We are a robotics start-up, and several research labs are waiting for our first open-source dexterous hand.
We need a right-handed, five-finger robot hand with its own forearm, to go on the labs' robot arms.

1. It has 17 driven axes: a spread and two bending joints in each finger, four in the thumb, one in the wrist. Fingers must also push outward, to hold a jar from inside.
2. It holds 2 kg for any time while the hand hangs within 30° of plumb. With the hand level, it holds 1 kg for any time, and 2 kg for 30 s in every two minutes.
3. It carries a 10 kg bag by its strap on four hooked fingers.
4. It closes from flat to fist within 1 s, unloaded. The wrist bends at least 55° back and 30° forward without upsetting the grip.
5. Length is at most 400 mm from arm flange to middle fingertip, of which at most 210 mm lies beyond the wrist axis. The forearm stays within 120 x 120 mm, the fingers within 22 mm width, and the whole within 1.5 kg.
6. It bolts to a tool flange ISO 9409-1-50-4-M6. It runs on 12 V, at most 20 A, which the arm's emergency stop cuts, and talks to a computer over USB.
7. Gripping surfaces are soft, do not slip, and can be renewed.
8. A knock must not break a finger. The user puts it right within a minute, without tools.
9. It works indoors, dry, at 15 to 30 °C.
10. We expect 50 a year. Making one may cost 4,000 dollars with bought parts, and the first year must also pay for any tooling.
11. The maker is an ordinary product workshop with mills, lathes, laser cutting, printers and an assembly bench. Suppliers offer castings, sheet metal, plastic and rubber moulding, circuit boards and surface treatment.

---

**What the loads ask of the wrist and fingers**

A thing in the closed hand has its middle 75 mm beyond the wrist axis and 35 mm in front of it, so its lever is at most √(75² + 35²) = 83 mm, with the hand 25° off level. I take that for the level hand too. The hand beyond the wrist weighs about 0.2 kg and adds some 0.15 N·m.

- Level, 1 kg: 9.81 x 0.083 + 0.15 = 0.96 N·m, for any time.
- Level, 2 kg: 1.77 N·m, for 30 s.
- Fingers, 2 kg: 4.9 N each. Even at the tip of a straight finger, 83 mm from the knuckle, that is 0.41 N·m.
- Bag, 10 kg: about 25 N a finger, close to the knuckle.

**Where seventeen motors go**

The small bus servo measures 34 x 20 x 23 mm, weighs 23 g and stalls at 1.0 N·m. It contains its driver and encoder.

| Choice | Taken | Alternative | Why the alternative loses |
|---|---|---|---|
| Finger motors | in the forearm, pulling lines | in the fingers | A 20 mm servo leaves 1 mm a side in a 22 mm finger, and sixteen put 0.37 kg on the wrist |
| Servo layout | four rows, two columns, both faces of a spine | all on one face | Eight rows of 21.5 mm add 86 mm; the hand grows from 355 to 441 mm |
| Return | two opposed lines per joint | one line and a spring | A spring cannot push outward under control, and takes torque from every grip |
| Lines at the wrist | cross close to its axis | pass 5 mm beside it | Over 100° a line shifts 8.7 mm, which turns a knuckle by 67° |
| Wrist drive | toothed belt, 19 to 30 teeth | servo on the axis | 0.6 N·m continuous is well under 0.96 |

**From servo to fingertip**

Each small servo turns two 7 mm drums, one for each line of its joint. A current limit of 0.3 A holds it at 0.29 N·m, so the 0.4 mm line is pulled with 0.29 / 0.0037 = 78 N. With a fifth lost in the liners, 63 N arrives.

| Joint | Line's radius | Torque at the limit | Speed |
|---|---|---|---|
| Knuckle | 7.4 mm | 0.46 N·m | 210°/s |
| Outer finger joint | 6.0 mm | 0.38 N·m | 259°/s |
| Finger spread | 6.5 mm | 0.41 N·m | 239°/s |
| Thumb root | 6.0 mm | 0.38 N·m | 259°/s |
| Thumb spread | 6.3 mm | 0.40 N·m | 247°/s |

A smaller drum would pull harder but close more slowly. This one gives the 0.41 N·m and still closes a knuckle through 100° in 0.48 s.

The upper drum's line runs 9.9 mm off the horn. Unsupported, it would bend the servo's shaft with 78 x 0.0099 = 0.77 N·m. A milled holder therefore carries a peg into a bearing at the outer end of each of its four spool stacks. A ratchet of 24 teeth between the drums takes up slack, 15° a click.

**Thirty-two lines through a moving wrist**

Two 3 mm steel pins stand 3.7 mm apart on centres, which leaves a 0.7 mm gap just over the wrist axis. All lines cross in it, in two staggered rows. Their paths change by only -0.1 to +0.4 mm over the wrist's range, and the line's stretch takes that up. Similar pairs of pins guide the bending lines past the finger spread axes and the thumb's first two joints. PTFE liners lead the lines through the palm and the wrist housing, and the knuckles' lines through the base links.

**Belt and wrist**

The larger servo gives 0.6 N·m continuously and 1.9 at stall. The belt makes that 0.95 and 3.0 N·m at the wrist. On the small pulley's 9.07 mm pitch radius, stall pulls the belt with 209 N. I choose a 6 mm belt of 3 mm pitch, expected to bear that briefly but not in steady running. Guards stand 0.5 mm off its back, less than the 1.14 mm groove depth, so a tooth cannot climb out.

**Joints that come apart instead of breaking**

Each digit joint is a 7.8 mm tongue (11.4 mm at the thumb spread, 31.2 mm at its root) with two 4 x 8 x 3 bearings, which snap into a fork. A hinge pin held by screws would pass a knock on to the plastic. Here low barbs let a bearing go at an estimated 40 to 70 N, and a hand pushes the joint home. Under the bag, the flexor itself holds the knuckle in: 25 N at 18 mm asks 61 N of line pull toward the seat.

**What fifty a year can pay for**

The frame has 20 printed designs. At 3,000 dollars a tool, moulding them would put 1,200 dollars on each of the first 50 hands. Printing needs no tools and makes the curved liner channels directly. PLA is stiff, cheap and prints accurately, at the price of heat resistance.

| Pieces | Material | Process | What it asks of the shape |
|---|---|---|---|
| Tower, covers, wrist housing, caps, carpal | PLA | filament printing | six-sided channels in carpal and housing; short drilled lands grip the liners |
| Finger and thumb links | PLA | filament printing | steel cores in stubs that stand across the layers; pin holes reamed |
| Spools, ratchets, pulley carrier, pulley flange | PLA | filament printing | 0.1 mm layers; pawls lie flat |
| Skins, palm pad | silicone | moulding | hollows 0.3 mm undersize, so that skins grip |
| Arm plate, spool holders, two pulleys | aluminium 6061-T6 | milling | belt grooves open at one end |
| Idler sleeves | PTFE | sawn and drilled rod | plain tube |
| Controller, eight connector boards | FR4 | assembled boards | the controller slides out behind the back cover |

Servos, 51 ball bearings, belt, dowels, magnets, fans, liner tube, labels and screws are bought.

**Power and leads**

At stall the hand draws 16 x 0.88 + 1.4 = 15.5 A, and 15.7 A with fans and logic. Eight branches each feed one connector board and two servos (1.76 A), and a ninth feeds the wrist. Each has a resettable fuse that holds 2 A. Servo leads run in grooves of the spine to the gap between the columns. Two fans blow through the tower.

**Order of assembly and service**

1. Line the carpal and build each digit from its tip inward, with lines, pins, skins and bearings. Snap the digits into the carpal.
2. Press the drive pulley's pin and bearing away from the servo, whose output must not take that force. Fit the wrist drive, hook the hand into its belt, then fit the left bearing and the caps.
3. Put spacers, connector boards, servos, lower spools and ratchets in the tower. Set the housing on its two pegs; one stands in a slot, which takes up the prints' scatter.
4. Wind the lower spools, add and wind the top ones, and fit the holders. Slide in the controller, tension the lines and put on the covers with their labels.
5. Bolt the arm plate to the arm, drop the hand over its lugs and drive four screws from the sides.

The covers hold by magnets, so spools and controller are reached without tools.

**Check against the brief**

| Need | Verdict |
|---|---|
| 17 axes, outward push | met: 4 x 3 + 4 + 1 = 17, and both directions are driven |
| 2 kg within 30° of plumb, any time | missed on one side: at 30° with the palm turning upward the lever is 68 mm and asks about 1.4 N·m against 0.95. It holds to about 9° that way, and to 30° the other. Before release, the wrist needs a servo that gives 1.4 x 19/30 = 0.89 N·m continuously, which also leaves room for the level kilogram, and a belt that bears the 98 N this puts on it; both may cost mass, current and heat in the housing. Still to be worked out are that servo's heat under its 55 °C limit, and the belt's steady rating or the room for a wider one, for this one has only 0.2 mm a side; the model has neither part yet |
| 1 kg level, any time | met narrowly when level: 9.81 x 0.075 + 0.15 = 0.89 N·m asked, 0.95 given. At the worst tilt, 25° off level, it asks 0.96, which needs the stronger servo named above |
| 2 kg level, 30 s in 120 s | to be tested for heat: 1.77 x √(30/120) = 0.89 N·m effective against 0.95; the belt's rating must also allow the 124 N that this pulls |
| 10 kg bag | to be tested: the knuckles bear it up to 18 mm from their axes, enough for a thin strap but not a thick handle; the wrist must turn until the bag hangs under its axis |
| Fist in 1 s | met, about 0.5 s by servo speed |
| Wrist range | range met, 65° back for 55° and 35° forward for 30°; steadiness of the grip to be tested |
| Length | met, 355 mm of 400; 187 mm of 210 beyond the wrist |
| Forearm, finger width | met, 102.4 x 106.4 mm of 120 x 120 over the cover rims and labels; fingers 18.2 mm, thumb 18.4 mm, of 22 |
| Mass | met by estimate, 1.2 to 1.3 kg of 1.5; the first hand is to be weighed |
| Flange, 12 V, USB | flange and current met, 15.7 A of 20; USB has its opening in the back cover, but the controller's circuit and firmware aren't in the model yet |
| Soft, renewable grip | surfaces met, by silicone skins that stretch on and a pad that snaps in; slip to be tested |
| Knock and repair | to be tested, also end-on, where the seats cannot let go |
| Indoors, 15 to 30 °C | to be tested in long grips; the wrist servo's limit is 55 °C, for PLA softens little above that |
| 4,000 dollars | not costed; printing, bus servos and few milled pieces serve it. Parts, hours and a fiftieth of the moulds for seven silicone designs must be summed |

**Trade-offs, and what stays open**

- The spread stubs, the thumb's too, lie along the layers and have no steel core. They see about 23 MPa at the current limit and would break if it were lifted and a finger stalled. The limit must be locked in the servos, and creep in long grips worked out; if the stubs fail that, the links need metal ones.
- There are no brakes, so an emergency stop may let the load go. A yellow label on each cover warns of it, and the manual, still to be written, must tell the labs to keep people clear of wherever a load could drop or fly. Whether that is enough is yet to be asked of them; if not, the drives need brakes. There are no joint encoders or seals.
- The belt works at or beyond its steady rating at stall, and its 10 mm idlers are small for it. Its back needs looking at when the lines are serviced. Unless the belt maker's figures allow both, belt and idlers must grow.
- Stubs, bearing seats and the pulley's key are dressed with a file, and a spool holder's slot may need easing.
- The thumb's root link keeps a sliver of about 0.35 mm, to be thickened or cut away. The controller's heavy pins need preheating to solder.

design.py (build123d, millimetres) builds the pieces and their assembly, and ends with product, the parts list, where each made piece names the folder of its shop programs. Its other words: bodies: what moves as one, the first standing still; joins: how the copies of a body hold; joints: a tree, each at 0 in the pose drawn; flexible: thin and springy; couples: gears, screws, belts and cables; cables: drawn only; order: each copy with the way it comes from, and how far; show: about six seconds of the product at work; stands: false if it is held, hung or bolted down; mounted: what a wall, door or bench holds; carries: the load of its use; yearly: how many are made in a year; spec: the ratings, loads, sizes and flows of such a product; drives: what moves each axis; tools: tool points with their payload. Part 1 of 4:

FILE: design.py
"""Tendon-driven right hand with 17 axes, and the forearm (tower) that holds its servos."""

import math
from collections import defaultdict, namedtuple
from functools import cache
from itertools import accumulate, pairwise

from build123d import *


# ---- Heights along the forearm
BASE_Z, SEAM_Z, WRIST_Z = 8, 132, 170
TOWER_H = SEAM_Z - BASE_Z
WRIST_H = WRIST_Z - SEAM_Z
WRIST_RANGE = (-65, 35)  # negative toward the back of the hand

# ---- Joint of a digit: a tongue with two stubs, two bearings, a fork with two snap seats
BEARING_BORE, BEARING_D, BEARING_W, BEARING_RING_D = 4, 8, 3, 5.2  # MR84ZZ
FINGER_W, TONGUE_W = 18, 7.8
FORK_PLAY, FORK_BLEND, SHOULDER_W, SHOULDER_D = 0.35, 1, 0.4, 5
PRESS, LEAD_IN, SKIN_GRIP = 0.04, 0.3, 0.3  # but for the liners, each pressed piece also lies between two shoulders
BARB, BARB_W = 0.1, 1.6  # low ribs, for the cheeks are stiff: with the tendons' pretension they keep a bearing in; an overload dislocates the joint, and a hand pushes it home
SPREAD_BARBS, WRIST_BARBS = (0, 2 * BARB), (0.18, 0.18)  # left, right: the carpal's coarse layers take one higher barb, and the housing's ears give more
SEAT_PLAY, SEAT_RELIEF, SEAT_RELIEF_D = 0.1, 0.3, 6
SWING_PLAY, SKIN_ROOM, CHEEK_EDGE = 0.5, 1, 1
CHEEK_RING_D, CHEEK_RING_W, CHEEK_RING_DEPTH = 7.6, 0.6, 0.4
KNUCKLE_RANGE, TIP_RANGE = (-25, 100), (-15, 107)

# ---- Tendons, their grooves, pins and liners
TENDON_D, TENDON_HOLE, KNOT_D = 0.4, 1.2, 2.8  # braided line; the hole that stops its knot, and the knot's pocket
GROOVE_W, KNUCKLE_GROOVE_X, TIP_GROOVE_X = 1.4, 1.9, -1.5
KNUCKLE_GROOVE_R, TIP_GROOVE_R, THUMB_GROOVE_R = 7.2, 5.8, 6.1
PIN_D, PIN_L, AXLE_PIN_L, THUMB_PIN_L, ROOT_PIN_L = 2, 8, 14, 6, 14
LINER_D, LINER_BORE, LINER_PROUD = 1.5, 0.9, 1
LINER_WAY, LINER_HOLE, LINER_LAND = 1.75, 1.4, 3  # a liner slides through its channel; only a short drilled land at its far end grips it
PIN_GRIP = 0.01  # the pins' holes are reamed
PIN_HOLE = PIN_D - PIN_GRIP
GATE, GLUE_GAP = 1.35, 0.03  # two pins so far either side of an axis let a tendon cross it; they are glued into slots
SLIT_SECTOR, SLIT_X, TIP_WAY_X = (-50, 120), 0.3, -0.1
KEEPER_PINS = [(-3.5, 0.7), (3.5, 0.7)]  # y, z: they keep the outer joint's tendons at the knuckle's axis
KNOT_AT, KNUCKLE_ANCHOR, TIP_ANCHOR = (1.4, 13), (3, 8.5), (2.2, 7)  # y, z: a knot, and where its tendon leaves the groove
EXIT_PIN_Y, EXIT_PIN_DROP = -4, 10.4  # under the outer joint; the flexor runs over it onto its groove, inside the skins
TIP_WAY_Y, FLEXOR_MOUTH, EXTENSOR_MOUTH = (0.7, 3.3), (-2.2, -5.1), (4.3, 5.9)  # y of the two slots at the knuckle, and in the fork's floor

# ---- Base link
BASE_L, CHEEK_R, LOBE_R = 19.5, 9, 7.5
BASE_PLAN = [(9, 12), (9, 2, 12), (7.6, -5.4, 0.5), (5, -3, 1), (3.4, -5.6, 1)]  # right half: x, z, radius
BASE_NECK = [(8.2, 16), (5.8, 9), (3.9, 6)]  # back half: y, z
BASE_PIN_Z = -2.8
BASE_PINS = [(-1.5, BASE_PIN_Z), (1.5, BASE_PIN_Z)]  # x, z: as near the axis as the stubs allow; a loop's length changes by 0.9 over the spread
LANE_Y = 1.2  # flexors pass the pins so far toward the palm, extensors so far toward the back
BASE_LINER_Z, BASE_KNEE_Z, BASE_LINER_R, BASE_LINER_TAIL = 2.5, 5.6, 8, 5.2
TIP_SLOT = ((-1.8, 0.35), (-2.5, 2.5))  # x, y: the outer joint's tendons pass through without touching
FUNNEL, FUNNEL_H = [(2.7, 4.5), (1.6, 0), (1.6, BASE_PIN_Z), (5.8, -7)], 4.2
SPREAD_GROOVE_R, SPREAD_GROOVE_W = 6.3, 2.2
SPREAD_ANCHOR, SPREAD_KNOTS, SPREAD_POCKET_L = (5.9, 0, 3), {-1: (3.2, 4.1, 10), 1: (3.3, 0, 10)}, 3  # in the groove, and by flank in the fork's floor

# ---- Proximal and distal links. Rows of a skin: z, half width, palm side, back, fullness
CORE_W, CORE_PALM, CORE_BACK, CORE_R = 14, -6.2, 7, 2.5
TIP_TONGUE_R, TIP_CORE_W, TIP_CORE_R = 7.2, 11.4, 1.6
FORK_HEEL, FORK_RELIEF_Y = 1.5, -4.8
SKIN_START, SKIN_END, SKIN_R = 6, 6.5, 4.6
Digit = namedtuple("Digit", "length cheek tip_cheek palm back tip_rows tip_core nail")  # nail: y, z, lean, width, length
FINGER = Digit(38, CHEEK_R, 8.3, -9.8, 9,
               [(6, 8.5, -6.2, 7.8, 3.6), (8.5, 8.9, -7.2, 8.2, 3.4), (16, 8.6, -8.6, 8.4, 3), (22.5, 8.1, -8.4, 7.6, 2.7), (26.5, 8, -11.2, 5.9, 2.6),
                (31, 8.1, -14, 2.7, 2.6), (36, 7.9, -15.2, -0.8, 2.6), (40.5, 6.8, -14.2, -3.6, 2.5), (43.5, 4.6, -12.4, -5.6, 2.3), (45, 1, -9.4, -8.2, 2)],
               [(-4, 5), (5.6, 5), (5.6, 22, 12), (-6.4, 42, 1.9), (-12, 38.4, 1.9), (-5.4, 23, 8)], (-3, 40.2, 31, 10, 9.5))
LITTLE = Digit(30, CHEEK_R, 8.3, -9.8, 9,
               [(6, 8.2, -6.2, 7.8, 3.6), (8.5, 8.4, -7, 8, 3.4), (12.5, 8.1, -7.8, 8, 3), (16.5, 7.7, -7.7, 7.2, 2.8), (19.5, 7.4, -9.4, 5.8, 2.7),
                (23, 7.2, -11.4, 3.4, 2.7), (26.5, 6.9, -12.2, 1, 2.7), (30, 5.9, -11.4, -1.4, 2.5), (32.4, 4, -9.8, -3.2, 2.3), (33.5, 1, -7, -5.8, 2)],
               [(-4, 5), (5.6, 5), (5, 16, 10), (-4, 30.8, 1.9), (-8.8, 27.4, 1.9), (-4.8, 17.5, 8)], (-1, 29.8, 34, 8.5, 8))
THUMB = Digit(34.5, 9.5, 8.4, -9.2, 10.6,
              [(3.6, 8.8, -5.6, 9.2, 3.8), (7.5, 9.2, -6.4, 9.6, 3.6), (13, 9.2, -7.2, 9.3, 3.3), (18, 9, -7.6, 8.3, 3), (22.6, 8.5, -7.5, 6.7, 2.8),
               (26.4, 7.2, -6.4, 5.1, 2.6), (28.9, 4.8, -4, 3.5, 2.3), (30, 1, -0.3, 0.9, 2)],
              [(-4.4, 5), (6.6, 5), (6.6, 14, 15), (3.2, 26.8, 1.9), (-4.4, 24.8, 1.9)], (5.5, 25, 23, 9.5, 9))
NAIL_T, NAIL_CROWN_R, NAIL_BLUNT = 3.4, 12, 0.6

Finger = namedtuple("Finger", "digit x z middle spread lean bend")
FINGERS = {"little": Finger(LITTLE, -36, 67, -16, (-30, 30), -3, 0),
           "ring": Finger(FINGER, -15.2, 77, -8, (-27, 27), -4, 0),
           "middle": Finger(FINGER, 6.4, 84, 0, (-27, 27), -2, -12),
           "index": Finger(FINGER, 28.4, 75, 7, (-25, 30), 0, 0)}

# ---- Thumb. The root's z is its axis; the base link's y is the spread axis
ROOT = Pos(29.8, -16.5, 35) * Rot(0, 35.5, 0) * Rot(-8.5, 0, 0) * Rot(0, 0, -90)
THUMB_BASE = Pos(33.7, -29, 29.3) * Rot(0, 48, 0) * Rot(14.5, 0, 0) * Rot(0, 0, -83)
ROOT_RANGE, ROOT_POSE = (-45, 33), 20  # negative toward opposition
THUMB_SPREAD_RANGE, THUMB_KNUCKLE_POSE, THUMB_TIP_POSE = (-18, 55), 5, 15
ROOT_L, ROOT_R, ROOT_GROOVE_Z, ROOT_GROOVE_R = 31.2, 7, -12.6, 5.8
# Six tendons cross the root on its axis, between two pins, and four of them the spread axis likewise: no loop changes its length by more than 0.7
ROOT_GATE, ROOT_PIN_Z = 22, -9.9  # the way that the tendons leave the pins, and the pins' lower end
ROOT_WINDOW_Z, ROOT_FANS = (-9.4, 2.4), ((-6, 48, 8.6), (140, 275, 12))  # the window's angles and reach toward the base link, and toward the carpal
ROOT_KNOTS, ROOT_NOTCH_Y = ((2.3, 4.4), (-2.2, 2.2), (-13.8, -6.5)), 3  # pocket: x, y, z
THUMB_BASE_L, THUMB_TONGUE_W, THUMB_TONGUE_R, THUMB_FORK_W, THUMB_MOUTH = 27.5, 11.4, 7.5, 22, 50
CRADLE_EDGE, THUMB_NECK_L = 1.6, 16
CRADLE_SIDE = [(7.4, 6, 7), (7.4, -3.6, 7), (-3, -13.6, 4), (-9, -15, 2), (-19, 9, 2), (-13, 10.5, 2)]  # x, z
CRADLE_END = [(9, -11), (9, 11), (-5, 11), (-11, 4), (-17, -2), (-17, -11)]  # x, y
THUMB_BASE_SIDE = [(9.2, 25), (5.7, 11, 20), (5.7, -9), (-5.7, -9), (-5.7, 15.5, 8), (-8.8, 24)]  # y, z
THUMB_GROOVE_Y, THUMB_FUNNEL_Y, THUMB_FUNNEL_SECTOR = -4.1, (-2.6, 2), (-20, 88)  # the groove lies in line with the root's axis
THUMB_GATE, THUMB_PIN_Y = 36, -2.5  # the way that the tendons come from at the middle of the spread, and the pins' near end
CROSS_PIN, CROSS_HOLE_END = (1, 3.4), 5.5  # y, z: it lifts the bending tendons over the groove's flange; x where its blind hole ends
THUMB_THROAT, THUMB_THROAT_X = [(0, -1), (2, -1), (3, 3), (4.8, 11.5), (-2.4, 11.5), (0.8, 3.4)], (-1, 1.7)  # y, z
THUMB_TIP_SLOT, THUMB_LINER_L, THUMB_LINER_END = ((-1.5, 0.3), (-1.2, 2.9)), 8, 18
THUMB_ANCHORS = {1: ((6.2, 2.5), (5.4, 6.5)), -1: ((-3.1, 5.7), (0.4, 7.6))}  # x, z by flank: the groove's end, and the knot

# ---- Carpal, about the wrist axis. Rows: z, left, right, palm, back, corner radius
PALM_Y = -11
CARPAL_ROWS = [(4, -32, 30, PALM_Y, 8, 5), (15, -33.4, 31, PALM_Y, 8.6, 6), (24, -34.5, 31.5, PALM_Y, 10.2, 6.5), (38, -38.4, 33, PALM_Y, 11, 6.5),
               (56, -43.5, 35.5, PALM_Y, 11, 5), (65, -45.2, 36.6, PALM_Y, 10.6, 3), (76, -45, 36.8, PALM_Y, 10, 2), (94, -45, 36.8, PALM_Y, 10, 2)]
BACK_PLATE_ROWS = [(17, -31, 28.6, 0, 10.6, 5), (27, -33.6, 30.4, 0, 11.7, 5.5), (38, -36, 31, 0, 11.6, 5.5), (50, -37, 30, 0, 10.2, 4.5)]
CARPAL_PLAN = [(-50, 0), (42, 0), (42, 58), (35.4, 73), (24, 79), (19.5, 79.8, 8), (11.5, 87.5),
               (1.5, 87.5), (-5.5, 80.2, 6), (-20, 79), (-28, 72.4, 8), (-42, 68), (-50, 50)]
CARPAL_EDGE, FLOOR_DROP, SEAT_WALL_H = 1.2, 10, 5.2
KEEL = [(-13, 7), (-6, 6), (6, 6), (13, 8), (13, 0), (-13, 0)]
WINDOW_X, LEFT_LEG_X, RIGHT_LEG_X, LEG_R, SHOULDER_Z = (-20.6, 21.1), -23.4, 29.8, 10.4, 12
LEG_KEY, KEY_END_X = (18, 16, 4), -29.8
# The pins stand so far over the axis that a tendon's path changes by only -0.1 to +0.4 over the wrist's range, which the line's stretch takes up
WRIST_PIN_D, WRIST_PIN_L, WRIST_PIN_Y, WRIST_PIN_Z = 3, 50, 1.85, 1.4
WEB_GAP = 9.2
WEBS = [[(-10.9, 9), (-10.9, 6), (-10.4, 4), (-10.4, 0.6), (-3, 0.6), (-2.2, 2.7), (-WEB_GAP / 2, 7.5), (-WEB_GAP / 2, 9)],
        [(8.4, 9), (8.4, 5), (3, 1), (2.2, 2.7), (WEB_GAP / 2, 7.5), (WEB_GAP / 2, 9)]]  # y, z: from leg to leg; they back the pins, clear of the tendons' sweep
HAUNCH, HAUNCH_X = [(3, -12), (12, -12), (12, 8), (6, 8), (6, 4.6), (3, 1.6)], -19.3  # y, z: on the left leg, where no tendon passes
THENAR_AT, THENAR_D, THENAR_Z = (20.3, -14.3), 19, (8.8, 26.6)
THENAR_BLEND_R, THENAR_BLEND = 8, [(2, 10), (16, 10), (16, 26), (12, 26), (9.6, 19), (4.6, 12.8)]  # into the palm; x, z that the pad leaves free
THUMB_WEB, THUMB_WEB_Y = [(24, 13), (31, 13), (45.5, 43, 5), (44, 52, 3), (24, 60)], (-6, 7.5)
BRACKET_ROWS = [(14, 2.8, -22, 7, -6), (21, 2.8, -21.5, 6.8, -6), (26, -1.5, -20.5, 1.5, -8), (33, -8, -18.5, -9.5, -12.5)]  # z, front, back, outer side, knee
BRACKET_ROOT, BRACKET_EDGE = (-9, -19), 2
RECESS_FLOOR, RECESS_WALL = -10.5, -14
ROW_PITCH, ROW_Z, SLOTS = 2.6, 9, 16
# Both ends of each liner point along its tendon, so that the line is turned only by steel pins and by the liner's own bends
KEEL_LEAN, LINER_R, THUMB_LINER_R = 12, 12, (8, 6)  # the rows lean apart from the wrist pins; radii of the bends
ENTRY_DROP, ENTRY_X, ENTRY_WELL = 16, 2.4, (8.2, 5.2)  # the bending tendons' liners end in a well, so far under the spread axis

# ---- Palm pad. Rows: z, then the thickness at each of PAD_X
PAD_RIM = [(12.7, 31), (8.6, 19.5), (3.6, 13.4), (-12, 12), (-26.6, 14), (-32, 22), (-35, 36.5), (-39.4, 51.5), (-40.4, 62.5), (-36.5, 68.8), (-27, 73.6),
           (-18, 79), (-6.2, 80.4), (5.5, 87), (15, 82.2), (22.2, 78.8), (31.5, 77.4), (33.2, 70.5), (27.4, 58.2)]
PAD_NOTCH = [(24, 62.4), (7.4, 33.5)]
PAD_X = (-44, -34, -24, -13, -2, 8, 20, 36)
PAD_ROWS = [(9, 1.2, 1.8, 2.6, 2.4, 2.8, 2.4, 1.8, 1.8), (22, 1.2, 2.6, 5.6, 4.6, 6.2, 5.8, 2.6, 2), (36, 1.2, 3, 5.2, 3.8, 5.2, 6, 4, 2.2),
            (50, 1.6, 4, 4, 3, 3, 4, 4, 2.4), (63, 1.8, 3.6, 3.6, 3.2, 3.2, 3.4, 3.8, 2.8), (76, 1.8, 2.2, 2.6, 3.2, 3.4, 3.4, 3.2, 2.4),
            (90, 1.8, 1.8, 1.8, 1.8, 2, 2, 1.8, 1.8)]
PAD_EDGE = 1.2
STUDS, STUD_D, STUD_HEAD_D, STUD_NECK, STUD_L = [(-27.5, 22), (-4, 20), (-14, 48), (-19, 62), (0, 68), (16, 62)], 3.4, 4.4, 1.4, 3.6

# ---- Wrist housing, above the seam. Rows: z, half width, half depth, corner radius
TOWER_W, TOWER_R = 98, 18
TOWER_D = 106
LIP_Z = 34.7
HOUSING_ROWS = [(0, TOWER_W / 2, TOWER_D / 2, TOWER_R), (5, 48.8, 52.3, 18), (12, 47.8, 48.6, 17), (19, 45.4, 41.8, 14.5), (26, 41, 32.4, 9.6),
                (31, 36.4, 24, 4.6), (LIP_Z, 32.4, 17.2, 0.8)]
WRIST_BORE, WRIST_BEARING_D, WRIST_BEARING_W, WRIST_RING_D = 8, 13, 4, 9.4  # MR138ZZ
EAR_X, CAP_T, TROUGH_R, EAR_ROOM = 30.3, 2, 15.3, 3
HOOK_TILT, HOOK_PIVOT = 20, 3.5  # the hand's tilt as it enters its belt, about a point this far over the pulley
EAR_LEAD_IN = (1, 1.5, 7)  # depth, from and to a height over the axis: room to tilt the hand into its belt
CAP_X = EAR_X + WRIST_BEARING_W
EAR_FLARE = [(CAP_X + CAP_T, 40), (37.1, 33.5), (40.6, 26.5), (44, 19)]
EAR_SIDE = [(20.5, 19), (15, 41, 4), (9.5, 44.5, 2)]
CAP_R, CAP_WING, CAP_SCREW_Y = 8.8, (14, -3.5, 3), 10.8
CAP_LIP_W, CAP_LIP_L, CAP_LIP_PLAY = 11.4, 3.6, 0.05  # it reaches over the bearing and shuts the seat
DOME_FIELD_W, DOME_FIELD = 48, [(52.2, 2), (51.7, 7), (48.2, 13.5), (42.2, 19), (31.6, 26)]  # a faint raised field over the channels: y, z
MOUTH_ANGLE, CHANNEL_LEAN, CHANNEL_R, CHANNEL_TURN = 55, 56, 14, 59
# Slot by slot on the back face: a channel is twisted so far about its first straight that its end points at its drum
CHANNEL_TWISTS = [18, 30, 17, 30, 17, 26, 17, 13, 4, 17, 18, 17, 27, 17, 30, 18]
CHIMNEY_W, CHIMNEY_Y, CHIMNEY_X = 7, 5, (-12, 24.3)  # the fans' air passes behind and over the servo into the trough
SCOOP = [(17.5, 4, 3), (36, 4, 3), (31, 13, 12), (17, 28, 2)]
SCOOP_X, SCOOP_EDGE = (-36.5, 27.5), 1.5
VENT_X, VENT = ((-30, -38), (28.5, 35)), [(27.5, 0), (37.5, 0), (37.5, 4.5), (28.5, 14.4), (27.5, 14.4)]  # the ridge is blunt, so that it prints
KEYWAY_X, KEYWAY_Y = 37.2, (17.6, 26.6)  # room for a screw and its key above each scoop
HOUSING_SCREWS = [(41.5, -22.5), (41.5, 22.5), (-41.5, -22.5)]
PILOTS, PILOT_PEG_D, PILOT_PEG_L = [(-44, 0), (44, 0)], 5, 5  # two pegs of the tower locate the housing
PILOT_PLAY, SEAM_FLOAT = 0.1, 0.6  # round each peg; the left peg and the left screw lie in slots, and have this much room each way along x

# ---- Wrist drive, 3GT belt of 49 teeth
BELT_PITCH, BELT_W, BELT_X, BELT_BACK, BELT_TOOTH, PITCH_LINE = 3, 6, -29.6, 1.27, 1.14, 0.38
BELT_TOOTH_R, GAP_R, GAP_FLANK, GAP_TIP_R = 0.85, 0.9, 9, 0.3  # crown of a 3GT tooth; root, flank angle and tip radius of a pulley's groove
CARPAL_TEETH, DRIVE_TEETH, BELT_CENTRES, DRIVE_Y = 30, 19, 35.8, 12  # the centres leave the belt 1.1 slack for fitting
GUARD_GAP, GUARD_H = 0.5, 4  # a guard stands so near the belt's back at each pulley that no tooth can climb out; the lower one's height over its axis
DRIVE_Z = WRIST_Z - math.sqrt(BELT_CENTRES ** 2 - DRIVE_Y ** 2)
BIG_L, BIG_W, BIG_T, BIG_AXIS, BIG_X = 46.5, 28.5, 34, 11.25, -13  # XC430 case; x of its front face
BIG_HORN_D, BIG_HORN_H, BIG_PCD, BIG_HOLES = 20.5, 2, 16, [(8, 11), (-32, 11), (8, -11), (-32, -11)]
BIG_HORN_Z = (-2, BIG_HORN_H)
CARRIER_T, CARRIER_KEY, CARRIER_KEY_L = 4.5, (8.4, 8.4, 1), 7.1
PULLEY_FLANGE_D, PULLEY_FLANGE_T, PULLEY_PLAY, PULLEY_PIN_L = 20, 1, 0.4, 10
PULLEY_HUB_D, OUTER_FLANGE_T, FLANGE_GLUE_GAP = 8, 2, 0.1  # the outer flange is glued on this hub once the teeth are cut
PULLEY_BORE = BEARING_BORE - 0.02  # reamed, and tight on the pin
BELT_ROOM_X, SUPPORT_X = (-34, -22.6), -33.6
IDLER_D, IDLER_BORE, IDLER_L, IDLER_ALONG = 10, 4.1, 7.5, (0.54, 0.55)
IDLER_PRESS, IDLER_TRAVEL = 3.1, (2.4, 1.6)  # how far each bends its strand; its slot outward and inward, for 0.1 to 2.6 of belt
SQUARE_NUT_W, SQUARE_NUT_T = 7, 3.2  # DIN 557 M4
IDLER_X, IDLER_PLAY = BELT_ROOM_X[0] + SQUARE_NUT_T, 0.2

# ---- Small servos (XC330 case) and their spools; heights on a spool count from the horn's face
SERVO_L, SERVO_W, SERVO_T, SERVO_AXIS, HORN_D, HORN_H, HORN_PCD = 34, 20, 23, 9.5, 16, 3, 12
HORN_Z = (0.2, HORN_H)
SERVO_HOLES, SERVO_SINK = [(7.5, 8), (7.5, -8), (-22.5, 8), (-22.5, -8)], 2.6
SERVO_X, SERVO_TOP_Z, SERVO_PITCH, SERVO_ROWS, SPINE_Y = 32, 111, 21.5, 4, 6
ROWS_Z = [SERVO_TOP_Z - k * SERVO_PITCH for k in range(SERVO_ROWS)]
PLUG, PLUG_AT, PLUG_NOTCH = (9.5, 3.8, 6.5), (-12, 7.3, -19), (11.5, 5.6)  # JST EHR-3; the mouth of its socket, in a notch at each back edge of the case
SPOOL_D, RING_D, DRUM_D, DRUM_W, SPOOL_FOOT, SPOOL_KNOT = 18, 20.6, 7, 2, 3.5, (0, -6.2)
KNOT_LEDGE, KNOT_SLIT = 1.2, 0.7  # over the bottom spool's knot; the slit passes the line, but not its knot
DOG_W, DOG_R, DOG_H = 3, 5.2, 1.8  # four dogs drive the ratchet, with 22 MPa on their flanks at stall
RATCHET_T, RATCHET_TEETH, RATCHET_TIP_R, RATCHET_ROOT_R, RATCHET_HUB = 2.4, 24, 8.35, 8.95, 5.3
PAWL_T, PAWL_LINE, PAWL_ROOT, PAWL_GAP, PAWL_PLAY = 1, 6.7, -3.4, 0.4, 0.1  # four straight struts: 16 MPa at stall, and a click strains them by under 1.2 %
SPOOL_WEB, SPOOL_GRIP_D, SPOOL_NOTCHES, SPOOL_NUT_Z, TURNS = 1, 15, 24, 1.2, 3
RATCHET_Z = SPOOL_FOOT + DRUM_W
TOP_DRUM_Z = RATCHET_Z + RATCHET_T + SPOOL_WEB
SPOOL_BEARING_Z = TOP_DRUM_Z + DRUM_W + SPOOL_WEB
HORN_Y = SPINE_Y + SERVO_T + HORN_H
DRUM_Y = (HORN_Y + SPOOL_FOOT + DRUM_W / 2, HORN_Y + TOP_DRUM_Z + DRUM_W / 2)  # inner and outer row of tendons

# ---- Spool holder
PEG_Y = HORN_Y + SPOOL_BEARING_Z
HOLDER_W, HOLDER_T, HOLDER_STOCK, HOLDER_FOOT_W, HOLDER_SCREW_Z, HOLDER_FOOT_L = 7, 2, 5.5, 9, 23, 12
HOLDER_TONGUE_W, HOLDER_TONGUE_L, HOLDER_HEAD_L, HOLDER_SINK, HOLDER_UNDERCUT = 5, 4, 7, 3, 1
HOLDER_TILT, HOLDER_ROOM = 11, 0.9  # its tongue goes in tilted, for which the slot has room inward; outward, where the tendons bend it, the tongue bears
PEG_R = (BEARING_BORE - 0.08) / 2

# ---- Tower and covers
COVER_T, COVER_END_Y, COVER_PLAY, COVER_RIM, COVER_RIM_Z = 2, 30, 0.2, (2.2, 3), (1.5, 121)
LABEL_W, LABEL_H, LABEL_T, LABEL_Z = 50, 30, 0.2, 80  # a warning on each cover: without power the hand may let its load go
FLOOR_T, DECK_T, SPINE_X, SIDE_WALL_T, BAY_SPINE_X = 3, 4, 45, 3, 21
SHELF_T, SHELF_X, SHELF_Y, RAIL_Y, RAIL_H, RAIL_HOLE_D, RAIL_HOLE_PITCH, RAIL_WEB, RAIL_BLEND = 1.2, 25, 8.5, 10, 5, 1.8, 5, 5, 1.5
PILLAR_X, PILLAR_HEAD = 41.9, (36, 16, 122)  # four pillars behind the covers take the hand's moment; x, y, z from which a block ties each to the deck
MAGNET_D, MAGNET_T, MAGNET_BOSS = 6, 3, 9.5
MAGNET_X, MAGNET_Y, MAGNET_LOW_Z, TOP_MAGNET = 42, 37, 13.5, (40, 41.5)
POST_W, POST_Y, POST_Z, POST_NUT_Y = 9, 32, 35, 36
POST_LIP, POST_LIP_PLAY = 3.2, 0.1  # the holder's foot bears under this lip, and not on its screw
SPACER_AF, SPINE_DROP = 4, 1.5  # a brass spacer through the spine takes the screws of a front and a back servo; the wall under the lowest
FAN_W, FAN_T, FAN_HOLES, FAN_HOLE_D, FAN_Z, FAN_BOSS_W, FAN_BOSS_L = 25, 7, 20, 2.8, 22.2, 5.6, 8
HUB_W, HUB_HOLE_D, HUB_Y, BOARD_T = 17, 3, 4.2, 1.6
HUBS = [(0, z + 1) for z in ROWS_Z]  # a connector board between the two servos of each row
HUB_SOCKETS, HUB_RELIEF, SOCKET_H = [(0, -5.4), (-5, 2.6), (5, 2.6)], 2.6, 7  # the feed's, then the servos'
LEAD_D, LEAD_BEND, BUS_PLUG, FAN_PLUG = 1.2, 4.5, (3, 2.5), (2, 2)  # a wire and its bends; poles and pitch of a JST EH and a JST PH plug
LEAD_GROOVE_Y, LEAD_GROOVE_DROP, LEAD_GROOVE_W = 3.8, 9.7, 5.2  # in the spine, behind the lower edge of each row
FEED_LANE, FEED_PITCH, FEED_WINDOW = 18, 2, ((-8, 2), (27.5, 34.8))  # y of the lowest row's feed; x, z where the front feeds pass the spine
BOARD_W, BOARD_D, BOARD_Y, BOARD_Z = 52, 42, 29, 15
BOARD_HOLES = [(x, 17.5) for x in (-23, 23)]
BOARD_CLIP, BOARD_CLIP_WALL, BOARD_CLIP_PLAY = (6, 3), 2, 0.15  # the inner corners lie in two slots, so that the board draws out under the servos
SOCKET_X, SOCKET_Y, SOCKET_PITCH, FAN_SOCKET = 5.7, -17.5, 5.4, (22.5, -5)  # two files of bus sockets
FEED_SOCKETS = {(face, row): (face * SOCKET_X, SOCKET_Y + SOCKET_PITCH * (row if face < 0 else SERVO_ROWS - 1 - row)) for face in (-1, 1) for row in range(SERVO_ROWS)}
WRIST_SOCKET = (SOCKET_X, SOCKET_Y + SOCKET_PITCH * SERVO_ROWS)
INLET_X, USB_X = -10.5, 12
PORTS = [(INLET_X, 4.2, 17.5, 10, 1), (USB_X, 1.6, 13, 7.5, 3)]  # for an XT60 and a USB-C plug: x, height over the board, width, height, radius

# ---- Arm plate for a tool flange ISO 9409-1-50-4-M6. It is bolted to the arm first; the finished hand drops over its lugs and is screwed to them from the sides
PLATE_W, PLATE_D, PLATE_T, PLATE_R = 84, 64, 6, 10
FLANGE_PCD, FLANGE_SPIGOT_D, FLANGE_DOWEL_D, FLANGE_SINK = 50, 31.5, 6, 3
SPIGOT_R = (FLANGE_SPIGOT_D - 0.04) / 2
LUGS, LUG_W, LUG_H, LUG_R, LUG_LEAD_IN, LUG_PLAY, LUG_WALL = [(x, y) for x in (-36, 36) for y in (-22, 22)], 10, 11, 1.5, 0.8, 0.1, 2.4
PLATE_SCREW_Z, PLATE_SINK_D = 14.5, 9

# ---- Holes for screws and nuts
CLEAR = {2: 2.4, 2.5: 2.9, 3: 3.4, 4: 4.5, 6: 6.6}
HEAD = {2: 4.2, 3: 6.5, 4: 8, 6: 11}
NUT = {2: (4.1, 1.6), 3: (5.6, 2.4), 4: (7.1, 3.2)}  # pocket across flats, height
PILOT = 1.7  # for tapping screws of 2.2


# ======== Sketches and features that many pieces use

ADD, CUT, KEEP = Mode.ADD, Mode.SUBTRACT, Mode.INTERSECT
FAR = 150
HERE = Location()
ACROSS = {"x": (Plane.YZ, Vector(1, 0, 0)), "y": (Plane.XZ, Vector(0, 1, 0)), "z": (Plane.XY, Vector(0, 0, 1))}


def polar(r, angle):
    return r * math.cos(math.radians(angle)), r * math.sin(math.radians(angle))


def point(place, *at):
    return (place * Pos(*at)).position


def way(place, *along):
    return (point(place, *along) - place.position).normalized()


def toward(at, direction):
    return Plane(Vector(at), z_dir=Vector(direction)).location


def both_sides(half):
    return [*half, *((-c[0], *c[1:]) for c in reversed(half))]


def outline(*corners):
    """A closed outline through corners (u, v) or (u, v, radius)."""
    if sum(a[0] * b[1] - a[1] * b[0] for a, b in zip(corners, corners[1:] + corners[:1])) < 0:
        corners = corners[::-1]
    with BuildSketch() as sketch:
        Polygon(*(c[:2] for c in corners), align=None)
        for u, v, *radius in corners:
            if radius:
                fillet(sketch.vertices().sort_by_distance((u, v, 0))[0], radius[0])
    return sketch.sketch


def disc(d, *centres):
    with BuildSketch() as sketch:
        with Locations(*(centres or [(0, 0)])):
            Circle(d / 2)
    return sketch.sketch


def patch(u, v, r=0):
    """A rectangle over the spans u and v, with corner radius r."""
    (u0, u1), (v0, v1) = sorted(u), sorted(v)
    with BuildSketch() as sketch:
        with Locations(((u0 + u1) / 2, (v0 + v1) / 2)):
            RectangleRounded(u1 - u0, v1 - v0, r) if r else Rectangle(u1 - u0, v1 - v0)
    return sketch.sketch


def span(size, middle=0):
    return middle - size / 2, middle + size / 2


def key(width, height, r, oversize=0):
    return patch(span(width + oversize), span(height + oversize), r + oversize / 2)


def hexagon(across_flats, *centres):
    with BuildSketch() as sketch:
        with Locations(*(centres or [(0, 0)])):
            RegularPolygon(across_flats / 2, 6, major_radius=False)
    return sketch.sketch


def sector(start, end, r):
    """A fan about the origin; its angles count from -v toward -u."""
    return outline((0, 0), *(polar(r, -90 - start - (end - start) * k / 6) for k in range(7)))


def slab(sketch, axis, ends, edge=0):
    """The sketch, laid across x (as y, z), y (as x, z) or z (as x, y), and extruded between the two ends; edge rounds both rims."""
    (plane, direction), (start, end) = ACROSS[axis], sorted(ends)
    with BuildPart() as part:
        extrude(sketch.moved(Pos(direction * start) * plane.location), end - start, dir=direction)
        if edge:
            rims = part.edges().group_by(Axis((0, 0, 0), direction))
            fillet(rims[0] + rims[-1], edge)
    return part.part


def pad(sketch, axis, ends, mode=ADD, at=HERE, edge=0):
    add(slab(sketch, axis, ends, edge).moved(at), mode=mode)


def block(x, y, z, mode=ADD, at=HERE):
    pad(patch(x, y), "z", z, mode, at)


def turned(profile, mode=ADD, at=HERE):
    """Revolves (radius, z) corners about z."""
    revolve(outline(*profile).moved(at * Plane.XZ.location), Axis(at.position, way(at, 0, 0, 1)), mode=mode)


def rod(start, end, d):
    return Solid.make_cylinder(d / 2, (Vector(end) - Vector(start)).length, Plane(Vector(start), z_dir=Vector(end) - Vector(start)))


def bore(mouth, end, d):
    """A slanting hole's tool, which starts a little before its mouth."""
    return rod(Vector(mouth) + (Vector(mouth) - Vector(end)).normalized() * d, end, d)


def eased(rows, count):
    """Rows at even steps, on curves that pass through the given ones without overshooting them."""
    steps = [math.hypot(b[0] - a[0], max(abs(v - u) for u, v in zip(a[1:-1], b[1:-1]))) for a, b in zip(rows, rows[1:])]
    rates = [[(v - u) / h for u, v in zip(a, b)] for a, b, h in zip(rows, rows[1:], steps)]
    slopes = [rates[0], *([2 * p * q / (p + q) if p * q > 0 else 0 for p, q in zip(a, b)] for a, b in zip(rates, rates[1:])), rates[-1]]
    out = []
    for i in range(count):
        s, k = i * sum(steps) / (count - 1), 0
        while k < len(steps) - 1 and s > steps[k]:
            s, k = s - steps[k], k + 1
        t, h = s / steps[k], steps[k]
        out.append([(1 + 2 * t) * (1 - t) ** 2 * a + t * (1 - t) ** 2 * h * p + t * t * (3 - 2 * t) * b + t * t * (t - 1) * h * q
                    for a, b, p, q in zip(rows[k], rows[k + 1], slopes[k], slopes[k + 1])])
    return out


def rounded_body(rows, count):
    """A loft through rounded rectangles: z, left, right, front, back, radius."""
    with BuildPart() as part:
        loft([patch((x0, x1), (y0, y1), r).moved(Pos(0, 0, z)).face() for z, x0, x1, y0, y1, r in eased(rows, count)])
    return part.part


def oval_body(rows, count):
    """A loft through ovals: z, half width, front, back, fullness (2 is an ellipse)."""
    def oval(z, half, y0, y1, n):
        rim = [(c / (k := (abs(c) ** n + abs(s) ** n) ** (1 / n)), s / k) for c, s in (polar(1, 15 * i) for i in range(13))]
        halves = [[Vector(side * half * u, (y0 + y1) / 2 + side * (y1 - y0) / 2 * v, z) for u, v in rim] for side in (1, -1)]
        pace = (y1 - y0) / 2 * math.radians(15)
        return Face(Wire([Edge.make_spline(points, [(0, side * pace, 0), (0, -side * pace, 0)], parameters=list(range(13)), scale=False)
                          for points, side in zip(halves, (1, -1))]))
    with BuildPart() as part:
        loft([oval(*row) for row in eased(rows, count)])
    return part.part


def snap_seat(d, reach, axis, ends, at, barbs=(BARB, BARB)):
    """A bearing's seat, open toward +v. Near the first of its ends the barbs narrow the throat."""
    near, far = ends
    left, right = ([(d / 2 - barb, 0), (d / 2 - barb, d * 0.2), (d / 2 + LEAD_IN, d * 0.5), (d / 2 + LEAD_IN, reach)] for barb in barbs)
    with BuildSketch() as seat:
        Circle(d / 2)
        add(outline(*right, *((-u, v) for u, v in reversed(left))))
    pad(seat.sketch, axis, ends, CUT, at)
    pad(patch(span(d + SEAT_PLAY), (d * 0.05, d * 0.5)), axis, (near + math.copysign(BARB_W, far - near), far), CUT, at)


ON_AXIS = {"x": Rot(0, 90, 0), "y": Rot(-90, 0, 0), "z": HERE}


def bearing_places(tongue, axis):
    """The two bearings of a tongue, each standing on its shoulder."""
    return [ON_AXIS[axis] * Rot(flip, 0, 0) * Pos(0, 0, tongue / 2 + SHOULDER_W) for flip in (0, 180)]


def stubs(tongue, axis):
    r = (BEARING_BORE + PRESS) / 2
    for place in bearing_places(tongue, axis):
        turned([(0, -SHOULDER_W), (SHOULDER_D / 2, -SHOULDER_W), (SHOULDER_D / 2, 0),
                (r, 0), (r, BEARING_W - LEAD_IN), (r - LEAD_IN, BEARING_W), (0, BEARING_W)], at=place)


def seats(tongue, axis, at, reach=14, barbs=(BARB, BARB)):
    """Two blind snap seats in a fork; a relief in each floor clears the inner ring."""
    floor = tongue / 2 + SHOULDER_W + BEARING_W + SEAT_PLAY
    relief = disc(SEAT_RELIEF_D)
    for side in (-1, 1):
        snap_seat(BEARING_D, reach, axis, (side * tongue / 2, side * floor), at, barbs)
        pad(relief, axis, (side * floor, side * (floor + SEAT_RELIEF)), CUT, at)


def fork(z, root):
    """The gap and the seats for the next link's tongue, whose axis lies at z."""
    pad(patch(span(TONGUE_W + 2 * FORK_PLAY), (z - root - SWING_PLAY, FAR), FORK_BLEND), "y", span(FAR), CUT)
    seats(TONGUE_W, "x", Pos(0, 0, z))


def tendon_groove(x, r, outer, anchor):
    """A groove round a tongue. From each of its ends a narrow hole leads to the pocket for the cord's two knots."""
    y, z = anchor
    leaves = math.degrees(math.atan2(z, y) - math.acos(r / math.hypot(y, z)))
    with BuildSketch() as floor:
        add(patch(span(4 * outer), (-2 * outer, z)))
        Circle(r, mode=CUT)
        add(outline(*both_sides([polar(r, leaves), (y - TENDON_D, z)])), mode=CUT)
    pad(floor.sketch, "x", span(GROOVE_W, x), CUT)
    for side in (-1, 1):
        add(bore((x, side * y, z), (x, side * KNOT_AT[0], KNOT_AT[1]), TENDON_HOLE), mode=CUT)
    pad(disc(KNOT_D, (x, KNOT_AT[1])), "y", span(FAR), CUT)


def cheek_rings(z):
    for side in (-1, 1):
        ring = disc(CHEEK_RING_D + CHEEK_RING_W, (0, z)) - disc(CHEEK_RING_D - CHEEK_RING_W, (0, z))
        pad(ring, "x", (side * (FINGER_W / 2 - CHEEK_RING_DEPTH), side * FINGER_W), CUT)


# ======== Liners and their channels. A path leaves the origin along z; it lists stretches: length, radius of the bow toward x or 0, and the twist before it

def elbow(lead, radius, angle, tail):
    """The path of a straight, a bend and another straight."""
    return [(lead, 0, 0), (radius * math.radians(angle), radius, 0), (tail, 0, 0)]


def routed(corners, radii):
    """Path and place of a liner that runs straight from corner to corner, with a bend at each."""
    legs = [b - a for a, b in pairwise(corners)]
    path, used, place = [], 0, toward(corners[0], legs[0])
    for (before, after), radius in zip(pairwise(legs), radii):
        angle = math.radians(before.get_angle(after))
        cut = radius * math.tan(angle / 2)
        path.append((before.length - used - cut, 0, 0))
        u, v, _ = way((place * along_liner(path, length_of(path))).inverse(), *after)
        path.append((radius * angle, radius, math.degrees(math.atan2(v, u))))
        used = cut
    return [*path, (legs[-1].length - used, 0, 0)], place


def length_of(path):
    return sum(length for length, *_ in path)


def along_liner(path, s):
    place = HERE
    for k, (length, bow, twist) in enumerate(path, 1):
        run = s if k == len(path) else min(s, length)
        place *= Rot(0, 0, twist) * (Pos(bow, 0, 0) * Rot(0, math.degrees(run / bow), 0) * Pos(-bow, 0, 0) if bow else Pos(0, 0, run))
        s -= run
    return place


def tube_along(section, path, start, end):
    stops = [start, *(s for s in accumulate(length for length, *_ in path[:-1]) if start < s < end), end]
    with BuildPart() as part:
        with BuildLine():
            for low, high in pairwise(stops):
                first, middle, last = (along_liner(path, s).position for s in (low, (low + high) / 2, high))
                Line(first, last) if (first + last - middle * 2).length < 1e-6 else ThreePointArc(first, middle, last)
        sweep(section.moved(along_liner(path, start)))
    return part.part


def make_liner(path):
    return tube_along(disc(LINER_D) - disc(LINER_BORE), path, 0, length_of(path))


def liner_channel(section, path, before=2, beyond=2):
    """The tool for a channel, with the round land at the liner's far end. A long channel is six-sided: a round one prints undersize"""
    end = length_of(path)
    return tube_along(section, path, -before, end - LINER_LAND) + tube_along(disc(LINER_HOLE), path, end - LINER_LAND - 0.1, end + beyond)


# ======== Digits. Each link stands on its own joint: z along it, -y toward the palm

def onto_groove(start, side, z):
    """Where a line from start meets the groove of a knuckle at z, on the palm side (-1) or the back (1)."""
    r, y, rise = KNUCKLE_GROOVE_R + TENDON_D / 2, side * start.Y, z - start.Z
    u, v = polar(r, math.degrees(math.acos(r / math.hypot(y, rise)) - math.atan2(rise, y)))
    return Vector(KNUCKLE_GROOVE_X, side * u, z + v)


def base_liner(side):
    """Path and place of the liner of a finger's knuckle flexor (-1) or extensor (1). It begins in line with the pins' gap, and ends on a tangent to the groove."""
    gap, knee = Vector(0, side * LANE_Y, BASE_PIN_Z), Vector(KNUCKLE_GROOVE_X, side * LANE_Y, BASE_KNEE_Z)
    start = gap + (knee - gap) * (BASE_LINER_Z - gap.Z) / (knee.Z - gap.Z)
    (lead, (length, bow, twist), tail), place = routed([start, knee, knee + (onto_groove(knee, side, BASE_L) - knee).normalized() * BASE_LINER_TAIL], [BASE_LINER_R])
    return [lead, (length, bow, 0), tail], place * Rot(0, 0, twist)

def thumb_base_liner(side):
    """The same for the thumb: straight, on the line from the cross pin to the groove."""
    start = Vector(0, CROSS_PIN[0] + PIN_REACH, CROSS_PIN[1])
    along = (onto_groove(start, side, THUMB_BASE_L) - start).normalized()
    return [(THUMB_LINER_L, 0, 0)], toward(start + along * ((THUMB_LINER_END - start.Z) / along.Z - THUMB_LINER_L), along)


PIN_REACH = (PIN_D + TENDON_D) / 2
BASE_LINERS, THUMB_BASE_LINERS = ({side: liner(side) for side in (-1, 1)} for liner in (base_liner, thumb_base_liner))
ROOT_PINS = [polar(GATE, ROOT_GATE + turn) for turn in (90, -90)]
THUMB_PINS = [polar(GATE, turn - THUMB_GATE) for turn in (180, 0)]


def tendon_ways(liners, slot, ends):
    """From a base link's funnel up to its fork: two lined channels for the knuckle's tendons, and a slot for the outer joint's."""
    add([liner_channel(disc(LINER_WAY), path, 0.5).moved(place) for path, place in liners.values()], mode=CUT)
    block(*slot, ends, CUT)


def pin_slot(pins, angle, reach):
    """Round seats for two glued pins, and the slot, open toward the angle, that they go in by. The tendons press them into the seats."""
    seat = PIN_D + 2 * GLUE_GAP
    with BuildSketch() as sketch:
        add(disc(seat, *pins))
        add([patch((0, reach), span(seat)).moved(Pos(pin) * Rot(0, 0, angle)) for pin in pins])
        add(outline(*pins, *((u + du, v + dv) for u, v in pins[::-1] for du, dv in [polar(reach, angle)])))
    return sketch.sketch


def knuckle_relief(z, cheek):
    """A step under the cheeks on the palm side; the proximal link's skin comes to rest on it at the full bend."""
    room = patch((CORE_PALM - SKIN_ROOM, 0), (0, 2 * cheek)) - disc(2 * cheek + SWING_PLAY)
    pad(room, "x", span(FAR), CUT, Pos(0, 0, z) * Rot(KNUCKLE_RANGE[1], 0, 0))


def spread_hole(flank):
    return [Vector(flank * x, y, z) for x, y, z in (SPREAD_ANCHOR, SPREAD_KNOTS[flank])]


def make_base_link():
    with BuildPart() as part:
        with BuildSketch() as side:
            add(disc(2 * CHEEK_R, (0, BASE_L)))
            add(outline(*both_sides(BASE_NECK)))
        pad(side.sketch, "x", span(FINGER_W))
        fillet([e for x in (0, -1) for e in part.edges().group_by(Axis.X)[x] if e.center().Z > BASE_NECK[-1][1] + 2], CHEEK_EDGE)
        pad(disc(2 * (LOBE_R + SWING_PLAY)), "y", span(FAR), CUT)
        pad(outline(*both_sides(BASE_PLAN)), "y", span(TONGUE_W))
        stubs(TONGUE_W, "y")
        fork(BASE_L, CHEEK_R)
        knuckle_relief(BASE_L, CHEEK_R)
        cheek_rings(BASE_L)
        # Funnel and guide pins for the four bending tendons
        pad(outline(*both_sides(FUNNEL)), "y", span(FUNNEL_H), CUT)
        pad(disc(PIN_HOLE, *BASE_PINS), "y", span(FAR), CUT)
        tendon_ways(BASE_LINERS, TIP_SLOT, (FUNNEL[0][1] - 0.5, BASE_L))
        # The spread tendons run in a groove between the horns; their knots lie in the fork's floor
        pad(patch(span(FAR), (-FAR, SPREAD_ANCHOR[2])) - disc(2 * SPREAD_GROOVE_R), "y", span(SPREAD_GROOVE_W), CUT)
        for flank in (-1, 1):
            mouth, knot = spread_hole(flank)
            along = (knot - mouth).normalized()
            add([bore(mouth, knot, TENDON_HOLE), rod(knot - along * SPREAD_POCKET_L, knot + along * 0.8, KNOT_D)], mode=CUT)
    return part.part


def link_core(grip=0):
    return patch(span(CORE_W - grip), (CORE_PALM + grip / 2, CORE_BACK - grip / 2), CORE_R - grip / 2)


def exit_pin(digit):
    return EXIT_PIN_Y, digit.length - EXIT_PIN_DROP


def tip_ways(digit):
    """The slots through a proximal link, clear of both lines: the flexor's flares beyond its pin, the extensor's follows the tangent to the groove."""
    (inner, outer), (y, z), floor = TIP_WAY_Y, exit_pin(digit), digit.length - TIP_TONGUE_R
    flexor = outline((-inner, 0), (-outer, 0), (-outer, z), (y, z), (FLEXOR_MOUTH[1], floor), (FLEXOR_MOUTH[0], floor))
    return flexor + outline((inner, 0), (outer, 0), (EXTENSOR_MOUTH[1], floor), (EXTENSOR_MOUTH[0], floor))


def make_proximal_link(digit):
    z, r = digit.length, digit.tip_cheek
    tongue = digit.cheek - 0.2
    with BuildPart() as part:
        pad(link_core(), "z", (0, z - r / 2))
        pad(disc(2 * (digit.cheek + SWING_PLAY)), "x", span(FAR), CUT)
        with BuildSketch() as side:
            Circle(tongue)
            add(patch((CORE_PALM, CORE_BACK), (0, KNOT_AT[1])))
        pad(side.sketch, "x", span(TONGUE_W))
        stubs(TONGUE_W, "x")
        # Cheeks of the outer joint, relieved on the palm side for the bent fingertip
        with BuildSketch() as cheek:
            add(disc(2 * r, (0, z)))
            add(outline((-r, z), (r, z), (r - 0.6, z - 2 * r), (FORK_RELIEF_Y + 2.5, z - 2 * r)))
            add(disc(2 * (r + FORK_HEEL), (0, z)), mode=KEEP)
        pad(cheek.sketch, "x", span(FINGER_W), edge=CHEEK_EDGE * 0.7)
        fork(z, TIP_TONGUE_R)
        cheek_rings(z)
        tendon_groove(KNUCKLE_GROOVE_X, KNUCKLE_GROOVE_R, tongue, KNUCKLE_ANCHOR)
        # The outer joint's tendons pass the axis in a slit, each between the axle and a keeper pin, and touch nothing but steel
        slit = sector(*SLIT_SECTOR, 1.3 * tongue) + outline((0, KEEPER_PINS[1][1]), KEEPER_PINS[1], polar(1.3 * tongue, -90 - SLIT_SECTOR[0]), (0, -1))
        pad(slit + disc(SEAT_RELIEF_D - 0.6), "x", (TIP_GROOVE_X - GROOVE_W / 2, SLIT_X), CUT)
        pad(tip_ways(digit), "x", (TIP_GROOVE_X - GROOVE_W / 2, TIP_WAY_X), CUT)
        pad(disc(PIN_HOLE, (0, 0), *KEEPER_PINS, exit_pin(digit)), "x", span(FINGER_W), CUT)
    return part.part


def make_proximal_skin(digit):
    end, half, palm, back = digit.length - SKIN_END, FINGER_W / 2, digit.palm, digit.back
    rows = [(z, -w, w, y0, y1, SKIN_R) for z, w, y0, y1 in (
        (SKIN_START, half - 0.2, palm + 1.8, back - 0.2), (SKIN_START + 2.5, half + 0.1, palm + 0.5, back), ((SKIN_START + end) / 2, half - 0.1, palm, back),
        (end - 3.5, half + 0.1, palm + 1.9, back), (end, half - 0.6, CORE_PALM - 0.7, back - 0.3))]
    with BuildPart() as part:
        add(rounded_body(rows, 12))
        pad(disc(2 * (digit.cheek + SWING_PLAY)), "x", span(FAR), CUT)
        pad(disc(2 * (digit.tip_cheek + FORK_HEEL), (0, digit.length)), "x", span(FAR), CUT)
        pad(link_core(SKIN_GRIP), "z", span(FAR), CUT)
    return part.part


def tip_core(digit, grip=0):
    """The bone of a fingertip with its nail; the skin's hollow is smaller by grip."""
    y, z, lean, width, length = digit.nail
    less = grip / 2
    with BuildPart() as plate:
        pad(key(width, length, length * 0.4, -grip), "y", (less - NAIL_T, 1))
        pad(disc(2 * NAIL_CROWN_R, (0, 0.5 - NAIL_CROWN_R)), "z", span(FAR), KEEP)
    with BuildSketch() as side:
        add(outline(*digit.tip_core))
        if grip:
            offset(amount=-less, kind=Kind.INTERSECTION)
    with BuildPart() as part:
        pad(side.sketch, "x", span(TIP_CORE_W - grip))
        rims = part.edges().group_by(Axis.X)
        fillet([e for e in rims[0] + rims[-1] if e.center().Z > digit.tip_core[0][1] + 1], TIP_CORE_R - less)
        pad(outline(*both_sides([(TIP_CORE_W / 2 + 2 - less, 0), (width / 2 - 0.8 - less, z + 2)])), "y", span(FAR), KEEP)
        add(plate.part.moved(Pos(0, y, z) * Rot(lean, 0, 0)))
        block(span(FAR), span(FAR), (part.part.bounding_box().max.Z - NAIL_BLUNT, FAR), CUT)
    return part.part


def make_distal_link(digit):
    (palm, _), (back, _) = digit.tip_core[:2]
    with BuildPart() as part:
        add(tip_core(digit))
        pad(disc(2 * (digit.tip_cheek + SWING_PLAY)), "x", span(FAR), CUT)
        with BuildSketch() as side:
            Circle(TIP_TONGUE_R)
            add(patch((palm + 0.1, back - 0.4), (0, digit.tip_cheek + 1)))
        pad(side.sketch, "x", span(TONGUE_W))
        stubs(TONGUE_W, "x")
        tendon_groove(TIP_GROOVE_X, TIP_GROOVE_R, TIP_TONGUE_R, TIP_ANCHOR)
        # The stubs stand across the layers; a steel pin runs through both
        pad(disc(PIN_HOLE), "x", span(FINGER_W), CUT)
    return part.part


def tip_form(digit):
    """The fingertip's skin from outside, hollowed at its root for the fork's cheeks."""
    with BuildPart() as part:
        add(oval_body(digit.tip_rows, 26))
        pad(disc(2 * (digit.tip_cheek + SWING_PLAY)), "x", span(FAR), CUT)
    return part.part


def make_distal_skin(digit):
    with BuildPart() as part:
        add(tip_form(digit))
        add(tip_core(digit, SKIN_GRIP), mode=CUT)
    return part.part


def make_thumb_base():
    r = THUMB_TONGUE_R
    with BuildPart() as part:
        with BuildSketch() as side:
            add(outline(*THUMB_BASE_SIDE))
            with BuildLine():
                ThreePointArc(THUMB_BASE_SIDE[0], (0, THUMB_BASE_L + THUMB.cheek), THUMB_BASE_SIDE[-1])
                Line(THUMB_BASE_SIDE[-1], THUMB_BASE_SIDE[0])
            make_face()
        pad(side.sketch, "x", span(FINGER_W), edge=CHEEK_EDGE * 0.7)
        with BuildSketch() as plan:
            Circle(r)
            add(outline(*both_sides([(r, 0), (FINGER_W / 2 + 0.1, 17), (FINGER_W / 2 + 0.1, FAR)])))
        pad(plan.sketch, "y", span(FAR), KEEP)
        stubs(THUMB_TONGUE_W, "y")
        fork(THUMB_BASE_L, THUMB.cheek)
        knuckle_relief(THUMB_BASE_L, THUMB.cheek)
        # Groove of the spread tendons; a narrow hole leads from each end to a knot's pocket
        right, left = (THUMB_ANCHORS[flank][0] for flank in (1, -1))
        ends = patch(span(FAR), (-FAR, right[1])) + patch((-FAR, left[0]), (0, left[1] + TENDON_HOLE / 2))
        pad(ends - disc(2 * THUMB_GROOVE_R), "y", span(GROOVE_W, THUMB_GROOVE_Y), CUT)
        for mouth, knot in THUMB_ANCHORS.values():
            add(bore(*((x, THUMB_GROOVE_Y, z) for x, z in (mouth, knot)), TENDON_HOLE), mode=CUT)
            pad(disc(KNOT_D, knot), "y", (-FAR, THUMB_GROOVE_Y + KNOT_D / 2 - 0.3), CUT)
        # The four bending tendons come up the funnel, cross the axis between two pins, and fan out over a third
        pad(sector(*THUMB_FUNNEL_SECTOR, 2 * r), "y", THUMB_FUNNEL_Y, CUT)
        pad(pin_slot(THUMB_PINS, -90, 2 * r), "y", (THUMB_FUNNEL_Y[0], THUMB_PIN_Y + THUMB_PIN_L + 0.1), CUT)
        pad(outline(*THUMB_THROAT), "x", THUMB_THROAT_X, CUT)
        pad(disc(PIN_HOLE, CROSS_PIN), "x", (-FINGER_W, CROSS_HOLE_END), CUT)
        tendon_ways(THUMB_BASE_LINERS, THUMB_TIP_SLOT, (THUMB_THROAT[3][1] - 2, THUMB_BASE_L))
    return part.part


def root_cores():
    return [place * Pos(0, 0, BEARING_W - PIN_L) for place in bearing_places(ROOT_L, "z")]


def make_thumb_root():
    spread = ROOT.inverse() * THUMB_BASE
    r = THUMB_TONGUE_R
    with BuildPart() as cradle:
        pad(outline(*CRADLE_SIDE), "y", span(THUMB_FORK_W), edge=CRADLE_EDGE)
        pad(outline(*CRADLE_END), "z", span(FAR), KEEP)
    with BuildPart() as part:
        pad(disc(2 * ROOT_R), "z", span(ROOT_L), edge=0.6)
        add(cradle.part.moved(spread) & slab(patch(span(FAR), span(FAR)), "z", span(ROOT_L - 1.6)))
        # Fork for the base link, open over its whole swing
        with BuildSketch() as swing:
            Circle(r + SWING_PLAY)
            add(outline(polar(r + SWING_PLAY, 198), (-18, 20), (0, 30), (30, 10), (30, -22), polar(r + SWING_PLAY, -55)))
        pad(swing.sketch, "y", span(THUMB_TONGUE_W + 2 * FORK_PLAY), CUT, spread)
        pad(swing.sketch - disc(2 * THUMB_NECK_L), "y", (-THUMB_TONGUE_W / 2 - 1.5, 0), CUT, spread)
        seats(THUMB_TONGUE_W, "y", spread * Rot(0, THUMB_MOUTH, 0))
        # Window for six tendons, with the two pins at its waist; the groove and knot pocket of the root's own pair
        with BuildSketch() as window:
            add([sector(-90 - end, -90 - start, reach) for start, end, reach in ROOT_FANS])
            add(patch((-1, 4), span(2 * GATE - 1)).moved(Rot(0, 0, ROOT_GATE)))
        pad(window.sketch, "z", ROOT_WINDOW_Z, CUT)
        pad(pin_slot(ROOT_PINS, ROOT_GATE + 180, 3 * ROOT_R), "z", (ROOT_PIN_Z - 0.1, ROOT_PIN_Z + ROOT_PIN_L + 0.1), CUT)
        pad(disc(2 * ROOT_R + 3) - disc(2 * ROOT_GROOVE_R), "z", span(GROOVE_W, ROOT_GROOVE_Z), CUT)
        pad(patch((0, FAR), (-FAR, ROOT_NOTCH_Y)) - disc(2 * ROOT_R - 0.4), "z", (-FAR, ROOT_GROOVE_Z + GROOVE_W / 2), CUT)
        pad(patch(*ROOT_KNOTS[:2], 1), "z", ROOT_KNOTS[2], CUT)
        pad(disc(TENDON_HOLE, (0, ROOT_GROOVE_Z)), "x", (ROOT_KNOTS[0][0] + 1, ROOT_R), CUT)
        # The stubs stand across the layers; a steel pin runs through each
        stubs(ROOT_L, "z")
        for place in root_cores():
            pad(disc(PIN_HOLE), "z", (0, PIN_L), CUT, place)
    return part.part


# ======== Carpal and palm, about the wrist axis

Channel = namedtuple("Channel", "finger joint pull row slot liner path place")  # liner: the piece's name; place: where it begins, just proud of the keel
ENTRY_ORDER = [("spread", -1), ("knuckle", -1), ("tip", -1), ("tip", 1), ("knuckle", 1), ("spread", 1)]  # joint, and the way that the tendon turns it
# For each hole of the entry: row at the wrist (-1 palm side, 1 back), slot in it, height of the first bend, straight from the last bend to the end,
# and y of a bend half way, where the channel passes over or under its neighbours
CHANNEL_TABLE = {
    "little": [(-1, 4, 17, 7, -7), (-1, 0, 12, 6), (-1, 2, 12, 5, 1), (-1, 3, 14, 13), (-1, 1, 11, 5, -4.5), (-1, 5, 20, 5)],
    "ring": [(1, 4, 24, 6, 7.5), (1, 2, 18, 5, 5.5), (1, 0, 14, 6), (1, 1, 11, 8), (1, 3, 11, 6), (1, 5, 10, 5)],
    "middle": [(1, 8, 27, 5), (-1, 6, 14, 5), (1, 6, 12, 5), (1, 7, 11, 5, -1), (-1, 7, 13, 6), (1, 9, 19, 5)],
    "index": [(1, 14, 14, 6, 8.5), (1, 12, 21, 9, 6), (1, 10, 24, 12), (1, 11, 22, 6, -0.5), (1, 13, 22, 7), (1, 15, 11, 7)]}
